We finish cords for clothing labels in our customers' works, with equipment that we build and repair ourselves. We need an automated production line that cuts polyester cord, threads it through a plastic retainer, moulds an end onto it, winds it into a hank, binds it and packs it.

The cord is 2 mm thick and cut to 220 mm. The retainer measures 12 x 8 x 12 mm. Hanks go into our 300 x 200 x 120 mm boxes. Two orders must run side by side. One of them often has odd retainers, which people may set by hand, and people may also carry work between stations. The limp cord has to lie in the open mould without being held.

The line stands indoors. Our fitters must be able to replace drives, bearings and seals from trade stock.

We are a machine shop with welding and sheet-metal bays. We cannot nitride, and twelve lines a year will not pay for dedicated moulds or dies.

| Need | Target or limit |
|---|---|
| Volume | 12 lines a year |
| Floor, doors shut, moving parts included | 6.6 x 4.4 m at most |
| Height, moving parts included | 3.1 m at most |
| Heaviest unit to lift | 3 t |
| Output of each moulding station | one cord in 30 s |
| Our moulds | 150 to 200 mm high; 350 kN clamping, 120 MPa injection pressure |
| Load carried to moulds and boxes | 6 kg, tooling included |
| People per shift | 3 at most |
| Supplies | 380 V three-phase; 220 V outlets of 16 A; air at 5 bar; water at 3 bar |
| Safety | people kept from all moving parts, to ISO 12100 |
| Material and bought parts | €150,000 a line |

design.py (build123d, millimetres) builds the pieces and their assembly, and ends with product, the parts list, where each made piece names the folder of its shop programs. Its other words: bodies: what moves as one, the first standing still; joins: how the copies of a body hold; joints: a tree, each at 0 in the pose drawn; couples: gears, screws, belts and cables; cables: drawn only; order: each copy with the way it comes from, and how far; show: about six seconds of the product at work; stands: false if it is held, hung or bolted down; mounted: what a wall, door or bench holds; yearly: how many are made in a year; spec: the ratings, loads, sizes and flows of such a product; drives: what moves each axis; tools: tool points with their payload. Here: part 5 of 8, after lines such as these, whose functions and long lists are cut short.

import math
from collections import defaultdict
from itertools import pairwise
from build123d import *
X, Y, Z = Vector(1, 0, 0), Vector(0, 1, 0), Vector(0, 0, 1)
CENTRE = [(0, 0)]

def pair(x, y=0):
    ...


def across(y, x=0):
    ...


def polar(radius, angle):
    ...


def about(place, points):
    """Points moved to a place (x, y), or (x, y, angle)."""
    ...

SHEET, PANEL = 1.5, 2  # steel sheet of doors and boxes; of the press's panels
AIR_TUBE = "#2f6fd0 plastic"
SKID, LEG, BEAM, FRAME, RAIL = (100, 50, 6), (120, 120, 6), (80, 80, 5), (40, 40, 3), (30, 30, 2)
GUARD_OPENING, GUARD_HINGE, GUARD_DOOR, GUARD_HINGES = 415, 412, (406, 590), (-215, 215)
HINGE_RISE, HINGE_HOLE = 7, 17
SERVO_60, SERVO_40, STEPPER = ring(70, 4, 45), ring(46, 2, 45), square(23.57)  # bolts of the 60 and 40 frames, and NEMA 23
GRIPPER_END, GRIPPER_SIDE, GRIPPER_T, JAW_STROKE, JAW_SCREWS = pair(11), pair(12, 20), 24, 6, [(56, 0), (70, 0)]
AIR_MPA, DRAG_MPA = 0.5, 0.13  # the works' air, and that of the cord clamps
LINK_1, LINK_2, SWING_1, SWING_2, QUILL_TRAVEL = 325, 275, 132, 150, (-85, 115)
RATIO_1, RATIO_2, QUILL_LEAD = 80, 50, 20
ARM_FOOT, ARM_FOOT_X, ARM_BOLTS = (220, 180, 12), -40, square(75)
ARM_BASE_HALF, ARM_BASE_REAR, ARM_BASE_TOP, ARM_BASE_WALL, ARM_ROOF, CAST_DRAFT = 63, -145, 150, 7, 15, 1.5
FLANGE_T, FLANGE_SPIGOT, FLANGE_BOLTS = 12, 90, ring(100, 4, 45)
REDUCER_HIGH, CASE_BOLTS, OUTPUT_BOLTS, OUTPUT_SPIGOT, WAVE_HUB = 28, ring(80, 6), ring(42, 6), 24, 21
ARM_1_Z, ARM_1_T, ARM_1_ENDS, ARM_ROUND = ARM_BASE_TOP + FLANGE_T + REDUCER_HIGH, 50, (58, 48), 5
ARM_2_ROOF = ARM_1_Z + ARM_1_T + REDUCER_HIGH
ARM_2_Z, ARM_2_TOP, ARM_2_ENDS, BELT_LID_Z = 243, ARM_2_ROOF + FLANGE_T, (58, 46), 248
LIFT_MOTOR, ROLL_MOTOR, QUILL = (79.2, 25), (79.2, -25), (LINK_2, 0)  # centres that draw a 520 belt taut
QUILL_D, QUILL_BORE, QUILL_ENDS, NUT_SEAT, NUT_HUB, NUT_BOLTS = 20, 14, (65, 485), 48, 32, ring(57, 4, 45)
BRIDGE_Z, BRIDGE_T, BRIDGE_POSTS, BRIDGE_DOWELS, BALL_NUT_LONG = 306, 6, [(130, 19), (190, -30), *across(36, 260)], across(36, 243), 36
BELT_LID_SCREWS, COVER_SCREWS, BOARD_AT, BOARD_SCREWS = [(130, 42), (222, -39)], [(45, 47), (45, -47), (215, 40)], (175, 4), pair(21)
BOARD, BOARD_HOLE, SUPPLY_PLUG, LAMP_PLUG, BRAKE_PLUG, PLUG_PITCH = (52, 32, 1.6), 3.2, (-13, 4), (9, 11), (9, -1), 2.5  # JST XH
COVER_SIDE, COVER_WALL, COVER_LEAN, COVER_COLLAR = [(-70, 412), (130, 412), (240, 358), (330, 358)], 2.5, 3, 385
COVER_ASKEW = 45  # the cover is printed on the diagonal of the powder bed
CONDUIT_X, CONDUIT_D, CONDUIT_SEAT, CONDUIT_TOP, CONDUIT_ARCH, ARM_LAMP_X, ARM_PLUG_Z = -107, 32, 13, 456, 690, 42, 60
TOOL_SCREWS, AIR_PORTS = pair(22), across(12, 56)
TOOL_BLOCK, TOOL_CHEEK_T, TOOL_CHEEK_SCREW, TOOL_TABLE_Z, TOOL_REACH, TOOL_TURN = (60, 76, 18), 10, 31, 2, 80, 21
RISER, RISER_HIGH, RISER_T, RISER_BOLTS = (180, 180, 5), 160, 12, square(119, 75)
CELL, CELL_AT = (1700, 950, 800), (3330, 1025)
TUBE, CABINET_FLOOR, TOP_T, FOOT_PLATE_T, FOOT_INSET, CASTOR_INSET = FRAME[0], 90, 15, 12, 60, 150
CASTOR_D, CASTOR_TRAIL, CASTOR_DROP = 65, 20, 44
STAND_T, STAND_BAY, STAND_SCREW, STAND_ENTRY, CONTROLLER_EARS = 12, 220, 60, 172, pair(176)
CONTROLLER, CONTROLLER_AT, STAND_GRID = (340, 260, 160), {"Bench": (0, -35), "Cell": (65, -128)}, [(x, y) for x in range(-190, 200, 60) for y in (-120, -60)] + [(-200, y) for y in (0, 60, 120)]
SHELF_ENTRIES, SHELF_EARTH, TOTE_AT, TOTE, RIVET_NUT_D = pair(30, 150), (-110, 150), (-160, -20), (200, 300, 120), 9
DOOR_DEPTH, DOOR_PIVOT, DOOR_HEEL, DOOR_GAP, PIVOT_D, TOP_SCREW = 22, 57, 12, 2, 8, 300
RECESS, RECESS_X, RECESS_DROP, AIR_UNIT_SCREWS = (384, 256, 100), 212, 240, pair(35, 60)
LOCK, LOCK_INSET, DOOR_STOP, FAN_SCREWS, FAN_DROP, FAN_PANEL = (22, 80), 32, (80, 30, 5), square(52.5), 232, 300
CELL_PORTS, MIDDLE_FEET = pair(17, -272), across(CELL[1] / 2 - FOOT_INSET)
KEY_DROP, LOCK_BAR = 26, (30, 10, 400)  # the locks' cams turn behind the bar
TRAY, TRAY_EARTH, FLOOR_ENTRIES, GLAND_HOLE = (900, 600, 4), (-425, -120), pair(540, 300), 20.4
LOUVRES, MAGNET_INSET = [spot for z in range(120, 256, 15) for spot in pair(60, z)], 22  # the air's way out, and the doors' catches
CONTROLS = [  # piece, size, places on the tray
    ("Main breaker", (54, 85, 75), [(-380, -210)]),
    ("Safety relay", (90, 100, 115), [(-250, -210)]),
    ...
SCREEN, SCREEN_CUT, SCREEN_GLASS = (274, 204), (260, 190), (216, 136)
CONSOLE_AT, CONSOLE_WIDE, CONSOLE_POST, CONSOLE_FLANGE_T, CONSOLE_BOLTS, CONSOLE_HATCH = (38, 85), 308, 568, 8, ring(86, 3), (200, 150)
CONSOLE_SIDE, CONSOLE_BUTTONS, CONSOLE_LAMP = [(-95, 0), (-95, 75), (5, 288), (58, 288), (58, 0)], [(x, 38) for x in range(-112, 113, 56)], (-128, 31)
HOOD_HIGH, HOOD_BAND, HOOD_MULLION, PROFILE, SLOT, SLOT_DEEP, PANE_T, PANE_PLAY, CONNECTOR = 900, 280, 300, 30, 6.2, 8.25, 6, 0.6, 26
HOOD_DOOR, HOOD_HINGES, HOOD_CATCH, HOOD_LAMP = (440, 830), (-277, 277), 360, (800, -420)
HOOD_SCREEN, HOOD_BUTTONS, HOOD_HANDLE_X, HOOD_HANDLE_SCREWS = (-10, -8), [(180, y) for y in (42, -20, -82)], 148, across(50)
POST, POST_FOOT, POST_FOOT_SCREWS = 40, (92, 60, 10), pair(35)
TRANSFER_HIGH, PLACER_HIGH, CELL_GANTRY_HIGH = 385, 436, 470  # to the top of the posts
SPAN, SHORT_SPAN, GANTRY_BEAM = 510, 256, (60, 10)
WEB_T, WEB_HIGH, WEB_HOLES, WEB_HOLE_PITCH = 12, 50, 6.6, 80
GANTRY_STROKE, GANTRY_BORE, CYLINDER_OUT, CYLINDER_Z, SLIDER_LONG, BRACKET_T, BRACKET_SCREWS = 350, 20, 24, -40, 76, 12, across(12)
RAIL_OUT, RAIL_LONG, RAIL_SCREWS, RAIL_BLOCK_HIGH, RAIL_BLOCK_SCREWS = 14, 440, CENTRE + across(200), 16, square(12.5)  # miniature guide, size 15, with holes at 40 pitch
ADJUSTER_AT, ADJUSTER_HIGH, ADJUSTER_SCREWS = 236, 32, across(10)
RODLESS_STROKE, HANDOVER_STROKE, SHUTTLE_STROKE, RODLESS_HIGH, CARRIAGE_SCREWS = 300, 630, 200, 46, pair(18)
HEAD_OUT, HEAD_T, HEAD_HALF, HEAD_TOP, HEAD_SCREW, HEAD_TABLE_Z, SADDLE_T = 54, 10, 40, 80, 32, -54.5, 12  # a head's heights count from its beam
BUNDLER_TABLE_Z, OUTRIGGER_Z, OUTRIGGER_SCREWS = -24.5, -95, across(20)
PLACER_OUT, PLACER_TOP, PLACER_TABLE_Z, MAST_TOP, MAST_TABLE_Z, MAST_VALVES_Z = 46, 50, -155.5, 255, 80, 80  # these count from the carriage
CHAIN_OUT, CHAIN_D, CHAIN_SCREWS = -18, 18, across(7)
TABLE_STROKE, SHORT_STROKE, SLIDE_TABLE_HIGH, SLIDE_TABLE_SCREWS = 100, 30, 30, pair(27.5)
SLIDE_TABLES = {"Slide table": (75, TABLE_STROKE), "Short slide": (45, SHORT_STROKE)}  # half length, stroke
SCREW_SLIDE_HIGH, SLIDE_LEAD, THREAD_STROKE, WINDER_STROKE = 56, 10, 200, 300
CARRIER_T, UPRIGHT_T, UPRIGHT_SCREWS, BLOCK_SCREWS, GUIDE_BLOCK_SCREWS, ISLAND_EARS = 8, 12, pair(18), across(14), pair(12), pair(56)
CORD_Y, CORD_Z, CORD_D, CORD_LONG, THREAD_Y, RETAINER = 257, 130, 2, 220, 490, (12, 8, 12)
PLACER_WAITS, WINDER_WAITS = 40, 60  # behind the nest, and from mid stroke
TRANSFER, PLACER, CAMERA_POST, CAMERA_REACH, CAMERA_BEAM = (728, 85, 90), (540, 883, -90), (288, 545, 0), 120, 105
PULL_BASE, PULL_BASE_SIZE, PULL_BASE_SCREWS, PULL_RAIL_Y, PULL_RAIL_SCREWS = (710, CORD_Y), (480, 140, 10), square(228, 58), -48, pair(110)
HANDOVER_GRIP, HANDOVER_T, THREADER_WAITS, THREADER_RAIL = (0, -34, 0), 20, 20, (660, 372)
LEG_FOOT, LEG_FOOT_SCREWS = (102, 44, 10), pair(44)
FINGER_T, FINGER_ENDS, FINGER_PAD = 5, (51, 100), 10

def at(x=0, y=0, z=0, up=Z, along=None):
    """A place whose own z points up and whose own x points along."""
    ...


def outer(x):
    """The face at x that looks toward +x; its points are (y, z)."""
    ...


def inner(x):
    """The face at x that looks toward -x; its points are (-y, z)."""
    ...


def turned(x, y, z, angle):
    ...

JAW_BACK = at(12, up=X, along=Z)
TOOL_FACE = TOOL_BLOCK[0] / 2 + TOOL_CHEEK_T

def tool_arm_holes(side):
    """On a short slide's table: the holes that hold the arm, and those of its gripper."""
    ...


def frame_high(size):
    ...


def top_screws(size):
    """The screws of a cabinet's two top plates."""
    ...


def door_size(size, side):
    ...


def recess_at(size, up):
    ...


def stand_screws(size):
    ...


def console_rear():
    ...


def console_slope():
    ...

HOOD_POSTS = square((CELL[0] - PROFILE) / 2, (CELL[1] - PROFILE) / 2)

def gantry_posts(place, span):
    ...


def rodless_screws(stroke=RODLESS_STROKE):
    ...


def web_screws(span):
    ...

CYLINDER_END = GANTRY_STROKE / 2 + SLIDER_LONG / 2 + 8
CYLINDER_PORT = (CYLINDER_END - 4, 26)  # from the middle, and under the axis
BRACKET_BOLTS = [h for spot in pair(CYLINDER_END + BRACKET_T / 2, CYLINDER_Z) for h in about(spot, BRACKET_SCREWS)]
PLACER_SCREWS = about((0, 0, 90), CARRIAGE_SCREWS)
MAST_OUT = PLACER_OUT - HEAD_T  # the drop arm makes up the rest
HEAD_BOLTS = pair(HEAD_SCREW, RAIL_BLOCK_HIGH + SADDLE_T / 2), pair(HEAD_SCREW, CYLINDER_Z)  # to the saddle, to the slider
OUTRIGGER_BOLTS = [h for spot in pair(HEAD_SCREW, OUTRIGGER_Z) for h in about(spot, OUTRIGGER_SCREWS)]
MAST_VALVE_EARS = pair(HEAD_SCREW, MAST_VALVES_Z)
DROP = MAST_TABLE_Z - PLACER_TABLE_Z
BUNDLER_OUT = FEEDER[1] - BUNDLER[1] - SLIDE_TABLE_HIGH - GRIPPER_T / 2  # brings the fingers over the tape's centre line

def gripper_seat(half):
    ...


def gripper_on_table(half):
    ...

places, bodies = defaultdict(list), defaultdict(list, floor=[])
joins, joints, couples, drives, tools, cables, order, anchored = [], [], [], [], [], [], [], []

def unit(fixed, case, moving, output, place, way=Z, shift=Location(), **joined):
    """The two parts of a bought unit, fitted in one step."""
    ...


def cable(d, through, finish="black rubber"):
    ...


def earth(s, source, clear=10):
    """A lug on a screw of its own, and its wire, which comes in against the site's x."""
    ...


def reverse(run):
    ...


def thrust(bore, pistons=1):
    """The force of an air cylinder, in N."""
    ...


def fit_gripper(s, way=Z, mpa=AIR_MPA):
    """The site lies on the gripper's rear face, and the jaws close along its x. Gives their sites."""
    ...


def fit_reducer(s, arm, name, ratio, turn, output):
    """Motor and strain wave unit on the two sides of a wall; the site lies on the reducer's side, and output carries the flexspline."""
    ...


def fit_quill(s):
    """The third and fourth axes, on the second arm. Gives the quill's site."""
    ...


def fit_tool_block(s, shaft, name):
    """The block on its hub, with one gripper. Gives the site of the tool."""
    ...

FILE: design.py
def fit_packing_tool(s, shaft):
    """One gripper for the hanks. Gives the ends of the two air tubes."""
    tool, thick = fit_tool_block(s, shaft, "hank"), TOOL_BLOCK[2]
    return [tool.run((0, y / 4, -thick, -Z), (-30, -25, -thick - z - 8, -Y), (-45, 12 - TOOL_REACH, -thick - z, -Y), (-29, -TOOL_REACH, -thick - z, X)) for z, (_, y) in zip((10, 28), AIR_PORTS)]


def fit_loading_tool(s, shaft):
    """Three grippers in a row: the middle one takes the retainer, and one on a short slide to each side the tail and the moulded cord."""
    tool, thick = fit_tool_block(s.sub(Rot(0, 0, TOOL_TURN)), shaft, "middle"), TOOL_BLOCK[2]
    for name, side in (("inner", -1), ("outer", 1)):
        cheek = tool.sub(at(along=X * side), name)
        group = cheek.aside("cheek", X * 70)
        group.fit("Tool cheek")
        body = group.sub(at(TOOL_FACE, 0, TOOL_TABLE_Z, X, -Z))
        table, (root, grip) = fit_table_unit(body, TOOL_CHEEK_T, "Short slide"), tool_arm_holes(-side)
        arm = table.aside("arm")
        arm.fit("Tool arm", at(z=HEAD_T / 2, up=-Z * side))
        fit_gripper(arm.sub(at(TOOL_TABLE_Z, -side * TOOL_REACH, -GRIPPER_T / 2, X, Y * side)), -Y * side)
        arm.screws("M4x30", [(x, -y) for x, y in grip], at(z=-GRIPPER_T, up=-Z))
        table.screws("M4x16", root, at(z=HEAD_T))
        cheek.screws("M5x20", pair(TOOL_CHEEK_SCREW, -thick / 2), outer(TOOL_FACE), 40)
        cable(4, body.run((-35, -35 * side, 5.5, -Y * side), (-30, -115 * side, 10, -Y * side), (-5, -140 * side, 18, X)) + table.run((12, -side * (TOOL_REACH + 29), -GRIPPER_T / 2, Y * side)), AIR_TUBE)
    middle = tool.run((0, AIR_PORTS[0][1] / 4, -thick, -Z), (-4, -20, -thick - 16, -Y), (-28, -52, -thick - 12, -X - Y), (-39, 11 - TOOL_REACH, -thick - 10, -Y), (-29, -TOOL_REACH, -thick - 10, X))
    return [tool.run((0, y / 4, -thick, -Z), (side * 20, 25, -45, Y), (side * (TOOL_FACE + 5), 60, -10, Z), (side * (TOOL_FACE + 5), 35, 23, -Y)) for side, (_, y) in zip((-1, 1), AIR_PORTS)] + [middle]


def build_arm(s, shoulder, elbow, fit_tool):
    first = s.joint("hinge", "shoulder", (0, 0, ARM_1_Z), Z, (-SWING_1 - shoulder, SWING_1 - shoulder)).sub(Rot(0, 0, shoulder))
    second = first.joint("hinge", "elbow", (LINK_1, 0, ARM_2_Z), Z, (-SWING_2 - elbow, SWING_2 - elbow)).sub(turned(LINK_1, 0, 0, elbow))
    base = s.fit("Arm base")
    s.screws("M8x25", ARM_BOLTS, at(ARM_FOOT_X, 0, ARM_FOOT[2]))
    s.fit("Arm connector", at(ARM_BASE_REAR + 0.8, 0, ARM_PLUG_Z, -X), -X)
    drive = s.sub(at(z=ARM_BASE_TOP + FLANGE_T)).aside("shoulder drive", Z * 130)
    drive.fit("Motor flange", at(z=-FLANGE_T))
    fit_reducer(drive, first, "Shoulder", -RATIO_1, Rot(0, 0, shoulder), first)
    s.screws("M5x20", FLANGE_BOLTS, at(z=ARM_BASE_TOP + FLANGE_T))
    s.fit("Conduit tube", at(CONDUIT_X, 0, ARM_BASE_TOP), press=base)
    first.fit("First arm", at(z=ARM_1_Z))
    first.screws("M5x50", OUTPUT_BOLTS, at(z=ARM_1_Z + ARM_1_T - 8))

    fore = second.aside("second arm")
    fore.fit("Second arm")
    fit_reducer(fore.sub(at(z=ARM_2_ROOF, up=-Z)), second, "Elbow", RATIO_2, Rot(0, 0, elbow), first)
    quill, shaft = fit_quill(fore)
    cover, top = fore.fit("Arm cover", Rot(0, 0, -COVER_ASKEW), Z * 220), COVER_SIDE[0][1]
    for screw in COVER_SCREWS:
        fore.fit("Cover screw", at(*screw, ARM_2_ROOF, -Z), -Z)
    fore.fit("Conduit gland", at(z=top), clamp=cover)
    fore.fit("Arm lamp", at(ARM_LAMP_X, 0, top), clamp=cover)
    fore.fit("Belt lid", at(z=BELT_LID_Z), Z * -200)
    fore.screws("M3x8", [(x, -y) for x, y in BELT_LID_SCREWS], at(z=BELT_LID_Z - SHEET, up=-Z))
    low, high = QUILL_ENDS
    quill.fit("Stop collar", at(z=high - 12), clamp=shaft)
    quill.fit("Stop collar", at(z=BELT_LID_Z - QUILL_TRAVEL[1] - 15), Z * -80, clamp=shaft)
    first.screws("M5x50", OUTPUT_BOLTS, at(LINK_1, 0, ARM_1_Z + 8, -Z))

    grips = fit_tool(quill.within(fore).sub(at(z=low)), shaft)
    tools.append({"on": shaft, "at": list(quill.point((0, 0, low - 80))), "payload_kg": 6})

    harness = s.run((ARM_BASE_REAR + 13, 0, ARM_PLUG_Z, X))
    span = X * LINK_1 - Vector(polar(CONDUIT_X, -shoulder))
    cable(28, s.run((CONDUIT_X, 0, CONDUIT_TOP, Z)) + first.run((LINK_1 - span.X / 2, -span.Y / 2, CONDUIT_ARCH, span)) + second.run((0, 0, top + 28, Z)))
    cable(8, harness + s.run((CONDUIT_X, 0, 110, Z), (CONDUIT_X, 0, CONDUIT_TOP, Z)))
    cable(6, harness + s.run((-28, 0, ARM_PLUG_Z + 5, X)))
    gland = second.run((0, 0, top + 28, -Z), (0, 0, top - 4, -Z))
    cable(6, gland + second.run((0, 0, ARM_2_TOP + 96, -Z)))
    for x, y in (LIFT_MOTOR, ROLL_MOTOR):
        cable(5, gland + second.run((25, y * 0.6, 388, X), (x - 18, y, 388, X)))
    plug = lambda spot, pin=0: second.run((BOARD_AT[0] + spot[0], BOARD_AT[1] + spot[1] - PLUG_PITCH * pin, BRIDGE_Z + 14, -Z))
    cable(3, gland + second.run((30, -8, 384, X), (115, -3, 380, X)) + plug(SUPPLY_PLUG))
    for pin in (0, 1):
        cable(1.3, second.run((ARM_LAMP_X, 2 - 2 * pin, top - 12, -Z), (60, 2 - 2 * pin, 390, X), (125, 3 - 2 * pin, 380, X)) + plug(LAMP_PLUG, pin))
        cable(1.3, second.run((LIFT_MOTOR[0] + 20, LIFT_MOTOR[1] - 2 * pin, 360, X)) + plug(BRAKE_PLUG, pin))
    for x, y in AIR_PORTS:
        cable(4, gland + second.run((18, y * 0.8, top - 16, X), (x - 13, y, top - 16, X), (x, y, top - 3, Z)), AIR_TUBE)
    for (x, y), grip in zip(2 * AIR_PORTS, grips):  # a third tube shares the way of the first
        cable(4, second.run((x, y, top - 3, Z)) + quill.run((-70, y / 4, high + 50, X), (0, y / 4, high, -Z), (0, y / 4, low - 10, -Z)) + grip)


def build_riser(s, shoulder, elbow, fit_tool):
    """The site lies on the stand, under the arm's first axis."""
    riser = s.sub(at(ARM_FOOT_X)).aside("riser")
    column = riser.fit("Riser tube", at(z=RISER_T), weld=riser.fit("Riser foot"))
    riser.fit("Riser head", at(z=RISER_HIGH - RISER_T), weld=column)
    s.screws("M8x25", RISER_BOLTS, at(ARM_FOOT_X, 0, RISER_T), RISER_HIGH)
    build_arm(s.sub(at(z=RISER_HIGH)), shoulder, elbow, fit_tool)

def hang_cabinet_door(s, kind, size, side, piece, recess=0, swing=117):
    """The site lies on the outer face before the pivot, at half height, with x toward the free edge."""
    width, height = door_size(size, side)
    up = round(s.way(Y).Z)
    locked = piece != "Bench air door"
    first = {f"{s.name} lock": 90} if locked else {"bench right lock": 90, "bench right door": 90}
    door = s.joint("hinge", "door", (0, 0, -DOOR_DEPTH / 2), -Y, (0, swing), holds_by="hand", after=first)
    s.fit("Door washer", at(0, -up * (height / 2 + DOOR_GAP), -DOOR_DEPTH / 2, Y * up))
    leaf = door.sub(at(0, -up * (DOOR_GAP - 1.65))).aside("door leaf", Z * 150)
    skin = leaf.fit(piece)
    if not locked:  # its neighbour shuts on this tab
        leaf.fit("Door stop", at(width - DOOR_HEEL, -up * height / 4, -DOOR_DEPTH, -Z), -Z, weld=skin)
    if recess:
        back = leaf.sub(at(*recess_at(size, up), -SHEET - RECESS[2], along=X * up))
        well = back.fit("Air recess", at(up=-Z, along=-X), -Z, weld=skin)
        back.fit("Blanking plug", at(SHEET - RECESS[0] / 2, 0, RECESS[2] / 2, X), [X * 30, Z * 150], clamp=well)
        back.fit("Air unit", at(z=SHEET), Z * 120)
        back.screws("M5x16", AIR_UNIT_SCREWS, at(up=-Z, along=-X))
    if locked:
        handle = leaf.fit("Door handle", at(width - DOOR_HEEL - LOCK_INSET, along=X * up), clamp=skin)
    s.fit("Door washer", at(0, up * (height / 2 + DOOR_GAP), -DOOR_DEPTH / 2, -Y * up))
    s.fit(f"{kind} pivot rod", at(0, -up * frame_high(size) / 2, -DOOR_DEPTH / 2, Y * up), Y * up * frame_high(size))
    if locked:
        key = leaf.within(door).sub(at(width - DOOR_HEEL - LOCK_INSET, -up * KEY_DROP))
        cam = key.joint("hinge", "lock", (0, 0, 0), Z, (0, 90), holds_by=[handle, handle.replace("Door handle", "Lock cam")])
        cam.fit("Lock cam", way=[Z * -50, X * -100, Y * up * 500])
    return back if recess else None


def fit_castor(s):
    fork = s.joint("hinge", "swivel", (0, 0, -5), Z)
    axle = at(CASTOR_TRAIL, 0, -CASTOR_DROP, Y)
    unit(s, "Castor stem", fork, "Castor fork", Location(), -Z)
    fork.joint("hinge", "wheel", axle.position, Y).fit("Castor wheel", axle, None)


def build_cabinet(s, kind, size, hand):
    """The site lies on the floor under the middle, with the doors toward -y; hand is the end with the fan and the air unit."""
    length, width, top = size
    x, y, low, high = (length - TUBE) / 2, (width - TUBE) / 2, CABINET_FLOOR + TUBE / 2, top - TOP_T - TUBE / 2
    middle = (low + high) / 2
    legs = {(i, j): s.fit(f"{kind} leg", at(i * x, j * y, CABINET_FLOOR)) for i in (-1, 1) for j in (-1, 1)}
    long, ends, ties = {}, {}, {}

    def weld_rails(z):
        for k in (-1, 1):
            long[k, z] = s.fit(f"{kind} long rail", at(-k * (x - TUBE / 2), k * y, z, X * k, Y * k), Y * k, weld=[legs[-1, k], legs[1, k]])
            ends[k, z] = s.fit(f"{kind} end rail", at(k * x, k * (y - TUBE / 2), z, -Y * k, X * k), X * k, weld=[legs[k, -1], legs[k, 1]])
        ties[z] = s.fit(f"{kind} end rail", at(0, y - TUBE / 2, z, -Y), weld=[long[-1, z], long[1, z]])

    weld_rails(low)
    floor = s.fit(f"{kind} floor", at(z=CABINET_FLOOR + TUBE), Z * 800, weld=[long[-1, low], long[1, low]])
    deck = CABINET_FLOOR + TUBE + SHEET + RAIL[0]
    bearers = [s.fit("Guard side rail", at(-GUARD_OPENING, j * TRAY[1] / 2, deck - RAIL[0] / 2, X), Z * 800, weld=floor) for j in (-1, 1)]
    s.fit("Control tray", at(z=deck), Z * 800, weld=bearers)
    weld_rails(high)
    for (i, j), leg in legs.items():
        s.fit("Foot plate", at(i * length / 2, j * width / 2, CABINET_FLOOR - (0 if i == j else FOOT_PLATE_T), -Z * i * j, -Y * j), -Z, weld=[leg, long[j, low]])

    middle_feet = MIDDLE_FEET if kind == "Cell" else []
    for spot in middle_feet:
        s.fit("Leg plug", at(*spot, CABINET_FLOOR - FOOT_PLATE_T), -Z, weld=ties[low])
    under = high - (TUBE + DOOR_STOP[1]) / 2
    stop = s.fit("Door stop", at(0, DOOR_DEPTH - width / 2, under, Y), -Y, weld=long[-1, high])
    magnets = [(stop, (i * MAGNET_INSET, DOOR_DEPTH - width / 2), -Y) for i in (-1, 1)]
    behind = DOOR_DEPTH + DOOR_STOP[2] + LOCK_BAR[1] / 2
    s.fit("Lock bar", at(0, behind - width / 2, under + 10), Y, weld=stop)
    if kind == "Bench":
        stop = s.fit("Door stop", at(hand * (length / 2 - DOOR_DEPTH), 0, under, -X * hand), X * hand, weld=ends[hand, high])
        magnets.append((stop, (hand * (length / 2 - DOOR_DEPTH), MAGNET_INSET), X * hand))
        s.fit("Lock bar", at(hand * (length / 2 - behind), 0, under + 10, along=Y), -X * hand, weld=stop)
    side = s.sub(at(hand * length / 2, 0, middle, X * hand, Y * hand))
    filler = (width / 2 - TUBE - 3 if kind == "Bench" else width - 2 * TUBE) - FAN_PANEL
    fan_x = -hand * (width / 2 - TUBE - FAN_PANEL / 2)
    fan_panel = side.fit(f"{kind} fan panel", at(fan_x), weld=[ends[hand, low], ends[hand, high]])
    side.fit(f"{kind} filler panel", at(fan_x + hand * (FAN_PANEL + filler) / 2), weld=[ends[hand, low], ends[hand, high]])
    s.fit(f"{kind} end panel", at(-hand * length / 2, 0, middle, -X * hand), -X * hand, weld=[ends[-hand, low], ends[-hand, high]])
    for i in (-1, 1):
        s.fit(f"{kind} back panel", at(i * (length / 2 - TUBE) / 2, width / 2, middle, Y), Y, weld=[long[1, low], long[1, high]])

    for i, j in legs:
        anchored.append(s.fit("Levelling foot", at(i * (length / 2 - FOOT_INSET), j * (width / 2 - FOOT_INSET)), -Z))
        fit_castor(s.sub(at(i * (length / 2 - FOOT_INSET), j * (width / 2 - CASTOR_INSET), CABINET_FLOOR - FOOT_PLATE_T, along=Y * j), f"castor {len(places['Castor stem']) % 4 + 1}"))
    anchored.extend(s.fit("Levelling foot", at(*spot), -Z) for spot in middle_feet)
    for stop, spot, out in magnets:
        s.fit("Door magnet", at(*spot, under, out), out, glue=stop)
    for u, v in top_screws(size):
        s.fit("Rivet nut", at(u, v, top - TOP_T), stake=long[round(v / y), high] if abs(v) == y else ends[round(u / x), high])
    for entry in FLOOR_ENTRIES:
        s.fit("Cable gland", at(*entry, CABINET_FLOOR + TUBE + SHEET), Z * 800, clamp=floor)
    for port in about((fan_x, 0), CELL_PORTS) if kind == "Cell" else ():
        side.fit("Blanking plug", at(*port), clamp=fan_panel)
    fan = side.sub(at(fan_x, top - FAN_DROP - middle))
    fan.fit("Fan", at(z=-SHEET), [Z * -100, Y * 400])
    fan.fit("Fan guard")
    fan.screws("M4x12", FAN_SCREWS, at(z=2.5))
    terminals = defaultdict(list)
    for piece, (run, _, tall), spots in CONTROLS:
        for spot in () if (kind, piece) == ("Cell", "Heat controller") else spots:
            s.fit(piece, at(*spot, deck + TRAY[2]), [Z * 200, Y * -900])
            s.screws("M4x10", pair(run / 2 + 6), at(*spot, deck + TRAY[2] + 3), 200)
            terminals[piece].append(s.run((*spot, deck + TRAY[2] + tall, Z)))
    earth(s.sub(at(*TRAY_EARTH, deck + TRAY[2])), terminals["Main breaker"][0] + s.run((TRAY_EARTH[0] + 60, TRAY_EARTH[1] - 10, deck + 50, -Z)), 200)

    for i, name in ((-1, "left"), (1, "right")):
        post = s.sub(at(i * (length / 2 - DOOR_PIVOT), -width / 2, middle, -Y, -X * i), name)
        if i == hand:
            air = hang_cabinet_door(post, kind, size, length, f"{kind} air door", True)
        else:
            hang_cabinet_door(post, kind, size, length, f"{kind} door", swing=117 if kind == "Bench" else 82)  # the press stands in the way of the cell's
    if kind == "Bench":
        hang_cabinet_door(s.sub(at(hand * length / 2, width / 2 - DOOR_PIVOT, middle, X * hand, -Y), "end"), kind, size, width, "Bench end door")

    def link(d, source, load, finish="black rubber"):
        for end in terminals[load]:
            (_, a, _), (body, b, _) = terminals[source][0][0], end[0]
            over = (Vector(a) + Vector(b)) / 2
            cable(d, [*terminals[source][0], [body, [over.X, over.Y, deck + 230], list((Vector(b) - Vector(a)).normalized())], [body, b, [0, 0, -1]]], finish)

    cable(10, s.run((*FLOOR_ENTRIES[0], 20, Z), (*FLOOR_ENTRIES[0], 250, Z), (-450, 0, 400, -Y)) + reverse(terminals["Main breaker"][0]))
    for source, load in (("Main breaker", "Power supply"), ("Main breaker", "Safety relay"), ("Power supply", "PLC"), ("Power supply", "Safety relay"), ("Safety relay", "Servo drive"),
                         ("Safety relay", "Stepper drive"), ("Safety relay", "Heat controller"), ("PLC", "Servo drive"), ("PLC", "Stepper drive"), ("PLC", "Valve manifold")):
        link(6, source, load)
    cable(4, terminals["Power supply"][0] + fan.run((0, -20, -120, Z), (0, 0, -38, Z)))
    for manifold in terminals["Valve manifold"]:
        cable(10, manifold + air.run((150, 60, -120, Z), (150, 60, 0, Z), (100, 60, 30, -X)), AIR_TUBE)
    link_x, link_y = FLOOR_ENTRIES[1]
    terminals["Arm link"] = terminals["Safety relay"][0] + s.run((200, 100, 420, X), (link_x, link_y, 250, -Z), (link_x, link_y, 80, -Z), (link_x - 120, link_y - 50, 10, -X),
                                                                (0, 220, 10, -X), (-150, width / 2 - 80, 10, Y), (-150, width / 2 + 80, 10, Y))
    return terminals


def build_stand(s, kind, size, arm, pose, link, interlock=None):
    """link is the start of the controller's cable from the cabinet, and interlock the end of that to a press."""
    length, width, top = size
    deck = top - STAND_BAY + TRAY[2]
    x, y = (length - TUBE) / 2, (width - TUBE) / 2
    levels = CABINET_FLOOR + TUBE / 2, top - STAND_BAY - TUBE / 2, top - STAND_T - TUBE / 2
    legs = {(i, j): s.fit(f"{kind} stand leg", at(i * x, j * y, CABINET_FLOOR)) for i in (-1, 1) for j in (-1, 1)}
    rails = {}
    for z in levels:
        for k in (-1, 1):
            rails[k, z] = s.fit(f"{kind} stand rail", at(TUBE / 2 - x, k * y, z, X), weld=[legs[-1, k], legs[1, k]])
            s.fit(f"{kind} stand {'rail' if length == width else 'tie'}", at(k * x, TUBE / 2 - y, z, Y), weld=[legs[k, -1], legs[k, 1]])
        if z == levels[1]:
            shelf = s.fit(f"{kind} stand shelf", at(z=top - STAND_BAY), Z * STAND_BAY, weld=[rails[-1, z], rails[1, z]])
    if kind == "Cell":
        s.fit("Cell stand panel", at(0, 3 - width / 2, sum(levels[:2]) / 2, -Y), -Y, weld=[rails[-1, z] for z in levels[:2]])
    for (i, j), leg in legs.items():
        s.fit("Leg plug", at(i * x, j * y, CABINET_FLOOR - FOOT_PLATE_T), -Z, weld=leg)
    anchored.extend(s.fit("Levelling foot", at(i * x, j * y), -Z) for i, j in legs)
    for u, v in stand_screws(size):
        s.fit("Rivet nut", at(u, v, top - STAND_T), stake=rails[round(v / y), levels[2]])
    for spot in SHELF_ENTRIES:
        s.fit("Cable gland", at(*spot, deck), Z * 250, clamp=shelf)
    spot = CONTROLLER_AT[kind]
    s.fit("Robot controller", at(*spot, deck), [Y * 14, Z * 250])
    s.screws("M4x10", CONTROLLER_EARS, at(*spot, deck + 3), 250)
    plugs, back, (u, v) = deck + CONTROLLER[2], spot[1] + CONTROLLER[1] / 2, SHELF_EARTH
    earth(s.sub(at(u, v, deck)), s.run((u + 55, back, deck + 40, Y)), 250)
    lid = s.fit(f"{kind} stand top", at(z=top - STAND_T))
    s.screws("M6x30", stand_screws(size), at(z=top), kind="Flat screw")
    foot = s.sub(turned(*arm[:2], top, arm[2]))
    build_riser(foot, *pose, fit_packing_tool if kind == "Cell" else fit_loading_tool)
    if kind == "Cell":
        s.fit("Tote", at(*TOTE_AT, top), Z * 1100, rests=lid)
    entry = ARM_FOOT_X - STAND_ENTRY
    for source, (u, v) in zip((s.run((*SHELF_ENTRIES[0], 20, Z)), link), SHELF_ENTRIES):
        cable(8, source + s.run((u, v, 250, Z), (u, v, deck + 60, Z), (u, back, deck + 110, -Y)))
    if interlock:
        cable(8, s.run((90, back, deck + 60, Y), (90, width / 2 + 50, deck - 20, -Z), (90, width / 2 + 50, 200, -Z)) + interlock)
    cable(12, foot.run((entry, 0, plugs - top, Z), (entry, 0, -STAND_T, Z), (entry, 0, RISER_HIGH, Z), (ARM_BASE_REAR - 10, 0, RISER_HIGH + ARM_PLUG_Z, X)))


def fit_screen(s, wall):
    screen = s.fit("Screen")
    s.fit("Screen glass", way=None, glue=screen)
    for k in (-1, 1):
        s.fit("Panel clip", at(k * (SCREEN_CUT[0] / 2 - 0.2), 0, SHEET - wall, along=X * k), [X * k * 7, Z * -32, X * k * -100, Z * -250], clamp=screen)


def fit_lamp(s, panel):
    s.fit("Lamp pole", clamp=panel)
    for k, colour in enumerate(("Red", "Amber", "Green")):
        s.fit(f"{colour} tier", at(z=120 + 54 * k), None)


def build_console(s):
    post = s.aside("console")
    pipe = post.fit("Console post", at(z=CONSOLE_FLANGE_T), weld=post.fit("Console flange"))
    box = post.sub(at(z=CONSOLE_POST))
    back = box.fit("Console back", weld=box.fit("Console flange", at(z=-CONSOLE_FLANGE_T), weld=pipe))
    face = box.fit("Console face", weld=back)
    for x, k in ((-CONSOLE_WIDE / 2 - SHEET, -1), (CONSOLE_WIDE / 2, 1)):
        box.fit("Console side", at(x, up=X), X * k, weld=[back, face])
    fit_screen(box.sub(console_slope()), SHEET)
    for piece, (x, z) in zip(("Selector", "Start button", "Start button", "Stop button", "Emergency stop"), CONSOLE_BUTTONS):
        box.fit(piece, at(x, CONSOLE_SIDE[0][0], z, -Y), -Y, clamp=face)
        cable(3, box.run((0, 0, 0, Z), (x, CONSOLE_SIDE[0][0] + 35, z, -Y)))
    fit_lamp(box.sub(at(*CONSOLE_LAMP, CONSOLE_SIDE[2][1])), face)
    box.fit("Console cover", console_rear(), Y, snap=back)
    for bolt in CONSOLE_BOLTS:
        s.screws("M6x20", [bolt], at(z=CONSOLE_FLANGE_T), [X * bolt[0], Y * -300])
    cable(5, box.run((0, 0, 0, Z)) + box.sub(console_slope()).run((0, -40, -32, Z)))
    cable(4, box.run((0, 0, 0, Z), (-60, 35, 100, Z), (*CONSOLE_LAMP, CONSOLE_SIDE[2][1] - 14, Z)))


def connect(s, corner, a, b, *profiles, way=None):
    """A slot connector in the inside corner whose legs run along a and b."""
    return s.fit("Slot connector", at(*corner, b, a), way or (a + b) * 30, clamp=profiles)


def hang_hood_door(s, post, lintel):
    """The site lies on the hinge line, with x toward the door's free edge and z outward."""
    (width, height), half, heel = HOOD_DOOR, PROFILE / 2, HINGE_HOLE - PROFILE / 2
    door = s.joint("hinge", "hood door", (0, 0, HINGE_RISE), -Y, (0, 109), holds_by="hand")
    leaf = door.sub(at(heel + width / 2, 0, -half)).aside("hood door leaf")
    x, y = width / 2 - PROFILE, height / 2 - PROFILE
    stile = leaf.fit("Hood door stile", at(-x - half, -height / 2, 0, Y))
    rails = {j: leaf.fit("Hood door rail", at(-x, j * (y + half), 0, X), X) for j in (-1, 1)}
    for j, rail in rails.items():
        connect(leaf, (-x, j * y, 0), X, -Y * j, stile, rail)
    up = round(s.way(Y).Z)
    leaf.fit("Hood door pane", at(0, -up * PANE_PLAY), X * width, rests=rails[-up])
    leaf.fit("Hood door stile", at(x + half, -height / 2, 0, Y), X, clamp=[connect(leaf, (x, j * y, 0), -X, -Y * j, rail, way=X) for j, rail in rails.items()])
    leaf.fit("Hood handle", at(HOOD_HANDLE_X, -up * PANE_PLAY, PANE_T / 2))
    leaf.screws("M6x20", HOOD_HANDLE_SCREWS, at(HOOD_HANDLE_X, -up * PANE_PLAY, -PANE_T / 2, -Z))
    for spot in HOOD_HINGES:
        s.fit("Profile hinge leaf", at(0, spot), clamp=post)
        door.fit("Profile hinge flap", at(0, spot), None, clamp=stile)
    catch = at(HOOD_CATCH, up * (y + half), -PROFILE, -Z, Y * up)
    door.fit("Hood strike", catch, [Z * -100, Y * up * 300], clamp=rails[up])
    s.fit("Hood catch", catch, None, clamp=lintel)


def build_hood(s, posts):
    """The site lies in the middle of the cell's top, with the screen toward -y."""
    half = PROFILE / 2
    x, y = CELL[0] / 2 - PROFILE, CELL[1] / 2 - PROFILE
    eave = HOOD_HIGH - PROFILE
    band = eave - HOOD_BAND
    middle, tops, lintels = band + HOOD_BAND / 2 - PANE_PLAY, {}, {}
    for j in (-1, 1):
        wall = s.sub(at(0, j * (y + half)))
        rails = [wall.fit("Hood long rail", at(-x, 0, z - half, X), Y * j) for z in (PROFILE, band)]
        for rail, z in zip(rails, (PROFILE, band)):
            for i in (-1, 1):
                connect(wall, (i * x, 0, z), -X * i, Z, rail, posts[i, j])
        if j < 0:
            strut = wall.fit("Hood strut", at(z=PROFILE), -Y)
            connect(wall, (half, 0, PROFILE), X, Z, strut, rails[0])
            connect(wall, (half, 0, band - PROFILE), X, -Z, strut, rails[1])
        upper = []
        for i in (-1, 1):
            mullion = wall.fit("Hood mullion", at(i * HOOD_MULLION, 0, band))
            connect(wall, (i * (HOOD_MULLION + half), 0, band), X * i, Z, mullion, rails[1])
            wall.fit("Hood side panel", at(i * (HOOD_MULLION + half + x) / 2, 0, middle, -Y), Z * 320, rests=rails[1])
            upper += [connect(wall, (i * (HOOD_MULLION + half), 0, eave), X * i, -Z, mullion, way=Z), connect(wall, (i * x, 0, eave), -X * i, -Z, posts[i, j], way=Z)]
        face = wall.sub(at(0, 0, middle, -Y))
        panel = face.fit("Hood screen panel" if j < 0 else "Hood middle panel", way=Y * 320, rests=rails[1])
        tops[j] = wall.fit("Hood long rail", at(-x, 0, eave + half, X), clamp=upper)
        if j < 0:
            fit_screen(face.sub(at(*HOOD_SCREEN, PANE_T / 2)), PANE_T)
            for piece, spot in zip(("Selector", "Start button", "Emergency stop"), HOOD_BUTTONS):
                face.fit(piece, at(*spot, PANE_T / 2), clamp=panel)
                cable(3, face.run((60, -10, -29, -Z), (120, spot[1], -50, X), (*spot, -32, Z)))
    ridge = None
    for i in (-1, 1):
        for z, up in ((PROFILE, Z), (eave, -Z)):
            rail = s.fit("Hood end rail", at(i * (x + half), -y, z - up.Z * half, Y), X * i)
            for j in (-1, 1):
                connect(s, (i * (x + half), j * y, z), -Y * j, up, rail, posts[i, j])
        lintels[i] = rail
        ridge = ridge or s.fit("Hood long rail", at(-x, 0, eave + half, X))
        connect(s, (i * x, half, eave + half), -X * i, Y, rail, ridge)
    for j in (-1, 1):
        bar = s.fit("Roof bar", at(0, j * half, eave + half, Y * j))
        connect(s, (half, j * half, eave + half), X, Y * j, bar, ridge)
        connect(s, (half, j * y, eave + half), X, -Y * j, bar, tops[j])
    for (i, j), post in posts.items():
        name = f"{'near' if i > 0 else 'far'} {'back' if j > 0 else 'front'}"
        hang_hood_door(s.sub(at(i * CELL[0] / 2, j * (y + half - HINGE_HOLE), HOOD_HIGH / 2, X * i, -Y * j), name), post, lintels[i])
    s.fit("Roof sheet", turned(-CELL[0] / 4, 0, HOOD_HIGH, 180))
    fit_lamp(s.sub(at(*HOOD_LAMP, HOOD_HIGH + 5)), s.fit("Lamp roof sheet", at(CELL[0] / 4, 0, HOOD_HIGH)))
    for k, post in enumerate(HOOD_POSTS):
        s.fit("Door washer", at(*post, HOOD_HIGH + 5), None if k else Z)
    s.screws("M8x25", HOOD_POSTS, at(z=HOOD_HIGH + 6.6))
    cable(4, s.run((60, 14 - y, middle - 10, Y), (400, -y + 30, eave - 20, X), (*HOOD_LAMP, HOOD_HIGH - 9, Z)))


UNDER_TOP = at(z=-TOP_T, up=-Z)
SLIDE_FORCE = [torque * 2000 * math.pi / SLIDE_LEAD * 0.9 for torque in (0.32, 0.95)]  # rated and peak, from a 100 W servo


def stand_up(s, piece, screws=UPRIGHT_SCREWS, place=Location()):
    copy = s.fit(piece, place)
    s.screws("M6x25", screws, UNDER_TOP)
    return copy


def stand_on_foot(s, piece):
    group = s.aside(f"leg {len(places['Leg foot']) + 1}")
    group.fit("Leg foot")
    group.fit(piece, at(z=LEG_FOOT[2]))
    group.screws("M6x20", UPRIGHT_SCREWS, at(up=-Z), kind="Flat screw")
    s.screws("M6x20", LEG_FOOT_SCREWS, at(z=LEG_FOOT[2]))


def fit_post(s, piece):
    group = s.aside(f"post {len(places['Post foot']) + 1}")
    group.fit("Post foot")
    group.fit(piece, at(z=POST_FOOT[2]))
    group.screws("M8x30", CENTRE, at(up=-Z), kind="Flat screw")
    s.screws("M6x20", POST_FOOT_SCREWS, at(z=POST_FOOT[2]), 30)


def air_drive(bore, pistons=1):
    """Rated and peak force: seals and guides take a fifth of the thrust in motion."""
    return 0.8 * thrust(bore, pistons), thrust(bore, pistons)


def fit_rodless(s, piece, stroke, offset, servo=False, raised=0):
    """An air slide, or a servo slide. Gives the site of the carriage's top, which stands offset from mid stroke."""
    half, (output, force) = stroke / 2, ("Pull carriage", SLIDE_FORCE) if servo else ("Rodless carriage", air_drive(16))
    carriage = s.joint("slide", "travel", (0, 0, raised + RODLESS_HIGH), X, (-half - offset, half - offset))
    carriage.driven(unit(s, piece, carriage, output, at(z=raised), shift=at(offset)), *force, 500)
    s.screws("M5x20", rodless_screws(stroke), at(z=11), 40)
    return carriage.sub(at(offset, 0, raised + RODLESS_HIGH))


def fit_table_unit(s, wall, piece):
    """A slide table on a wall of that thickness; it moves along x. Gives the site of its face."""
    table = s.joint("slide", "reach", (0, 0, SLIDE_TABLE_HIGH), X, (0, SLIDE_TABLES[piece][1]))
    table.driven(unit(s, f"{piece} body", table, piece, Location()), *air_drive(12, 2), 300)
    s.screws("M5x20", SLIDE_TABLE_SCREWS, at(z=-wall, up=-Z), kind="Screw" if wall == UPRIGHT_T else "Flat screw")
    return table.sub(at(z=SLIDE_TABLE_HIGH))


def fit_slide_table(s, wall, mpa=AIR_MPA, piece="Slide table", drop=0):
    """A slide table with a gripper, which a drop arm may carry further out. Gives the jaws' sites."""
    (half, stroke), table = SLIDE_TABLES[piece], fit_table_unit(s, wall, piece)
    seat = table.sub(at(drop, 0, HEAD_T)) if drop else table
    if drop:
        table.fit("Drop arm")
        table.screws("M4x16", gripper_on_table(half), at(z=HEAD_T))
    jaws = fit_gripper(seat.sub(at(gripper_seat(half), 0, GRIPPER_T / 2, X)), Y, mpa)
    seat.screws("M4x30", gripper_on_table(half), at(z=GRIPPER_T))
    cable(4, s.run((-half, 12, 8, -X), (-half - 20 - stroke / 2, 12, 36, Z)) + table.run((-half, 12, 34, X)) + seat.run((gripper_seat(half), 12, 16, X)), AIR_TUBE)
    return jaws


def drag_chain(base, s, y, stroke, offset, high, rise, d=14):
    """From the middle of a slide, round a bend, to a point that lies rise above its carriage s, which is high. Gives its two ends."""
    start, end = base.run((0, y, d / 2, X)), s.run((0, y, rise, -X))
    bend, top = (stroke / 2 + offset) / 2 + 15, high + rise
    cable(d, start + base.run((bend, y, d / 2, X), (bend + top / 2, y, top / 2 + d / 4, Z), (bend, y, top, -X)) + end, "black plastic")
    return start, end


def fit_carried_gripper(base, s, piece, grip, stroke, offset, high=RODLESS_HIGH, chain=46):
    """base is the slide's site; s is that of its carriage, on which the gripper stands. Gives the carrier's site and the start of its drag chain."""
    x, y, _ = grip
    group = s.aside("gripper")
    turned_over = s.mirrored and piece == "Threader carrier"
    group.fit(piece, at(z=CARRIER_T, up=-Z) if turned_over else Location())
    fit_gripper(group.sub(at(x, y, CARRIER_T, along=-Y)))
    group.screws("M4x16", GRIPPER_END, at(x, y, up=-Z, along=Y), kind="Screw" if piece == "Threader carrier" else "Flat screw")
    s.screws("M5x16", CARRIAGE_SCREWS, at(z=CARRIER_T), 80)
    start, end = drag_chain(base, s, chain, stroke, offset, high, 22)
    cable(4, end + s.run((-20, chain, 40, Z), (x, y + 50, 50, -Y), (x, y + 29, 36, -Y)), AIR_TUBE)
    return group, start


def fit_handover(base):
    s, (x, y, _) = fit_rodless(base, "Handover slide", HANDOVER_STROKE, -HANDOVER_STROKE / 2), HANDOVER_GRIP
    group = s.aside("gripper")
    group.fit("Handover carrier", Rot(0, 0, 180 * s.mirrored))
    fit_gripper(group.sub(at(x, y, HANDOVER_T)))
    group.screws("M4x20", GRIPPER_END, at(x, y, 7, -Z))
    s.screws("M5x20", CARRIAGE_SCREWS, at(z=HANDOVER_T - 10), 80)
    chain_end = s.run((0, 37, 27, -X))
    cable(14, base.run((0, 37, 8, X), (40, 37, 40, Z), (0, 37, RODLESS_HIGH + 27, -X)) + chain_end, "black plastic")  # drag chain
    cable(4, base.run((-30, 18, 8, Y), (0, 37, 8, X)), AIR_TUBE)
    cable(4, chain_end + s.run((-10, 10, 40, -Y), (0, y + GRIPPER_T / 2, 48, -Y)), AIR_TUBE)


def fit_posts(top, place, post, span):
    for x, y, angle in gantry_posts(place, span):
        fit_post(top.sub(turned(x, y, 0, angle)), post)


def fit_chain_bracket(head, out, top):
    head.fit("Chain bracket", at(out - HEAD_T / 2, 0, top))
    head.screws("M4x10", CHAIN_SCREWS, at(out - HEAD_T / 2, 0, top + 2))


def build_gantry(top, name, place, post, high, side, offset, banding=False):
    """A head on a rail, moved by a round cylinder; side: where it hangs. Gives the ends of the air tubes to its head and to its cylinder."""
    fit_posts(top, place, post, SPAN)
    line = top.sub(turned(*about(place, [(SPAN / 2, 0)])[0], high + GANTRY_BEAM[1], place[2]), name)
    s, half, axis = line.sub(at(along=Y * side)), GANTRY_STROKE / 2, at(CYLINDER_OUT, 0, CYLINDER_Z)
    moving = line.joint("slide", "travel", (0, RAIL_OUT * side, RAIL_BLOCK_HIGH), X, (-half - offset, half - offset)).sub(at(offset))
    carriage, beam = moving.sub(at(along=Y * side)), s.aside("beam")
    carriage.driven((beam.fit("Gantry cylinder", axis), carriage.within(beam).fit("Gantry slider", axis, None)), *air_drive(GANTRY_BORE), 500)
    for end in (-1, 1):
        face = axis * at(y=end * CYLINDER_END, up=Y * end)
        beam.fit("Cylinder bracket", face, Y * end)
        beam.screws("M6x20", CENTRE, face * at(z=BRACKET_T), kind="Flat screw")
    beam.fit("Gantry web", way=-X)
    beam.screws("M5x20", BRACKET_BOLTS, inner(-WEB_T / 2))
    beam.fit("Gantry beam")
    beam.screws("M5x20", web_screws(SPAN), at(), kind="Flat screw")
    beam.fit("Gantry rail", at(RAIL_OUT))
    carriage.within(beam).fit("Rail block", at(RAIL_OUT), None)
    beam.screws("M3x12", RAIL_SCREWS, at(RAIL_OUT, 0, 5.5), 20)
    s.screws("M8x30", across(SPAN / 2), at(), kind="Flat screw")
    for end in (-1, 1):
        stop = at(RAIL_OUT, end * ADJUSTER_AT, along=-Y * end)
        s.fit("Stroke adjuster", stop)
        s.screws("M4x30", ADJUSTER_SCREWS, stop * at(z=ADJUSTER_HIGH - 10), 20)
    carriage.fit("Head saddle", at(z=RAIL_BLOCK_HIGH))
    carriage.screws("M3x16", RAIL_BLOCK_SCREWS, at(RAIL_OUT, 0, RAIL_BLOCK_HIGH + SADDLE_T))
    head = carriage.aside("head", X * 25)
    head.fit("Head plate")
    fit_chain_bracket(head, HEAD_OUT, HEAD_TOP)
    if banding:
        fit_bundler(head)
    else:
        fit_slide_table(head.sub(at(HEAD_OUT, 0, HEAD_TABLE_Z, X, -Z)), HEAD_T)
    for size, bolts in zip(("M5x20", "M5x16"), HEAD_BOLTS):
        carriage.screws(size, bolts, outer(HEAD_OUT))
    start, end = drag_chain(line, moving, CHAIN_OUT * side, GANTRY_STROKE, offset, 0, HEAD_TOP - CHAIN_D / 2, CHAIN_D)
    y, foot = -42 * side, SPAN / 2 - 32
    port = line.run(*[(CYLINDER_PORT[0], CYLINDER_OUT * side, z, Z) for z in (80 - high, CYLINDER_Z - CYLINDER_PORT[1])])
    cable(4, end + moving.run((-60, 20 * side, 70, Y * side), (-55, 55 * side, 40, -Z), (-35, (HEAD_OUT + 6) * side, 10, X)), AIR_TUBE)
    return line.run((foot, y, 30 - high, Z), (foot, y, -50, Z), (foot - 60, y, 9, -X), (-20, y, 9, -X), (-34, y * 0.7, 9, Y * side)) + start, port


def fit_bundler(head):
    """Two outriggers carry a second plate with the slide table out over the tape's centre line."""
    slide = head.aside("slide", X)
    slide.fit("Head plate", at(BUNDLER_OUT - HEAD_OUT))
    for jaw in fit_slide_table(slide.sub(at(BUNDLER_OUT, 0, BUNDLER_TABLE_Z, X, -Z)), HEAD_T):
        back = jaw.sub(JAW_BACK * at(z=FINGER_T))
        back.fit("Band finger", at(up=-Z))
        back.screws("M3x8", JAW_SCREWS, at())
        cable(3, head.run((HEAD_OUT, 0, 60, X), (BUNDLER_OUT, 0, 110, X), (BUNDLER_OUT + 80, 0, 60, -Z)) + back.run((0, 0, 16, X), (70, 0, 16, X), (FINGER_ENDS[1] - FINGER_PAD / 2, 0, 0, -Z)), AIR_TUBE)
    for y, z in pair(HEAD_SCREW, OUTRIGGER_Z):
        slide.fit("Outrigger", at(0, y, z), -X)
    slide.screws("M5x20", OUTRIGGER_BOLTS, outer(BUNDLER_OUT))
    head.screws("M5x20", OUTRIGGER_BOLTS, inner(HEAD_OUT - HEAD_T))


def build_placer(top, tall):
    """A rodless slide on a beam that overhangs its posts; the tall head has its slide table and valves on a mast. Gives the end of its air tube."""
    fit_posts(top, PLACER, "Placer post", SHORT_SPAN)
    s, thick = top.sub(turned(*PLACER[:2], PLACER_HIGH, PLACER[2]), "placer"), GANTRY_BEAM[1]
    beam, middle = s.aside("beam"), turned(SHORT_SPAN / 2, 0, thick, 90)
    beam.fit("Placer web", middle)
    beam.fit("Placer beam")
    beam.screws("M5x20", web_screws(SHORT_SPAN), middle, kind="Flat screw")
    s.screws("M8x30", [(0, 0), (SHORT_SPAN, 0)], at(z=thick), kind="Flat screw")
    line, offset = s.sub(at(SPAN / 2, 0, thick)), PLACER[1] - THREAD_Y - PLACER_WAITS - SPAN / 2
    moving = fit_rodless(line, "Rodless slide", RODLESS_STROKE, offset)
    carriage = moving.sub(at(along=-Y))
    plate_piece, out, high, table_z = ("Mast", MAST_OUT, MAST_TOP, MAST_TABLE_Z) if tall else ("Placer plate", PLACER_OUT, PLACER_TOP, PLACER_TABLE_Z)
    carriage.fit("Placer saddle", Rot(0, 0, 180 * tall))
    carriage.screws("M5x20", PLACER_SCREWS, at(z=SADDLE_T))
    head = carriage.aside("head", X * 20)
    head.fit(plate_piece)
    fit_chain_bracket(head, out, high)
    fit_slide_table(head.sub(at(out, 0, table_z, X, -Z)), HEAD_T, drop=DROP if tall else 0)
    if tall:
        head.fit("Head valves", inner(out - HEAD_T) * at(0, MAST_VALVES_Z), -X)
        head.screws("M4x12", MAST_VALVE_EARS, inner(out - HEAD_T - 3), 100)
        cable(CHAIN_D, carriage.run((-40, 0, 130, Z), (-80, 0, 195, Z), (-40, 0, high + 14, X), (10, 0, high + 14, X)), "black plastic")
    carriage.screws("M5x20", pair(HEAD_SCREW, SADDLE_T / 2), outer(out))
    start, end = drag_chain(line, moving, 42, RODLESS_STROKE, offset, RODLESS_HIGH, 24, CHAIN_D)
    return s.run((SHORT_SPAN - 32, 42, 40 - PLACER_HIGH, Z), (SHORT_SPAN - 32, 42, -20, Z)) + start


def fit_pull_slide(s, offset, side):
    """A servo slide, with its motor on that side and a rail on the other, on their base. Gives the sites of the base's top and of the carriage."""
    s.fit("Pull base")
    s = s.sub(at(z=PULL_BASE_SIZE[2]))
    s.screws("M6x20", PULL_BASE_SCREWS, at())
    carriage = fit_rodless(s, "Left pull slide" if s.mirrored or side < 0 else "Right pull slide", RODLESS_STROKE, offset, True)
    fit_guide(s.sub(at(0, PULL_RAIL_Y * side)), carriage.sub(at(0, PULL_RAIL_Y * side)))
    return s, carriage


def fit_guide(s, carriage):
    """A rail, and its block under the carriage's site."""
    s.fit("Guide rail")
    carriage.fit("Guide block", at(z=-RODLESS_HIGH), None)
    s.screws("M3x16", PULL_RAIL_SCREWS, at(z=9), 30)


def fit_stepper(s, name, wall):
    """The site lies on the motor's face, with the shaft along -z."""
    rotor = s.joint("hinge", name, (0, 0, 0), Z)
    parts = unit(s, "Stepper", rotor, "Stepper rotor", Location(), [Z * 36, Y * 120])
    rotor.driven(parts, 0.6, 0.7, 1800)
    s.screws(f"M4x{min(2 * wall, 20)}", STEPPER, at(z=-wall, up=-Z))
    return rotor, parts[1]


def fit_grommets(s, top_plate, cable_holes):
    for d, spot in cable_holes:
        s.fit(f"Grommet {d}", at(*spot), press=top_plate)


def lead(s, d, source, hole, end, finish="black rubber"):
    """From the cabinet up through a hole in the top plate."""
    cable(d, source + s.run((*hole, -120, Z), (*hole, 4, Z)) + end, finish)
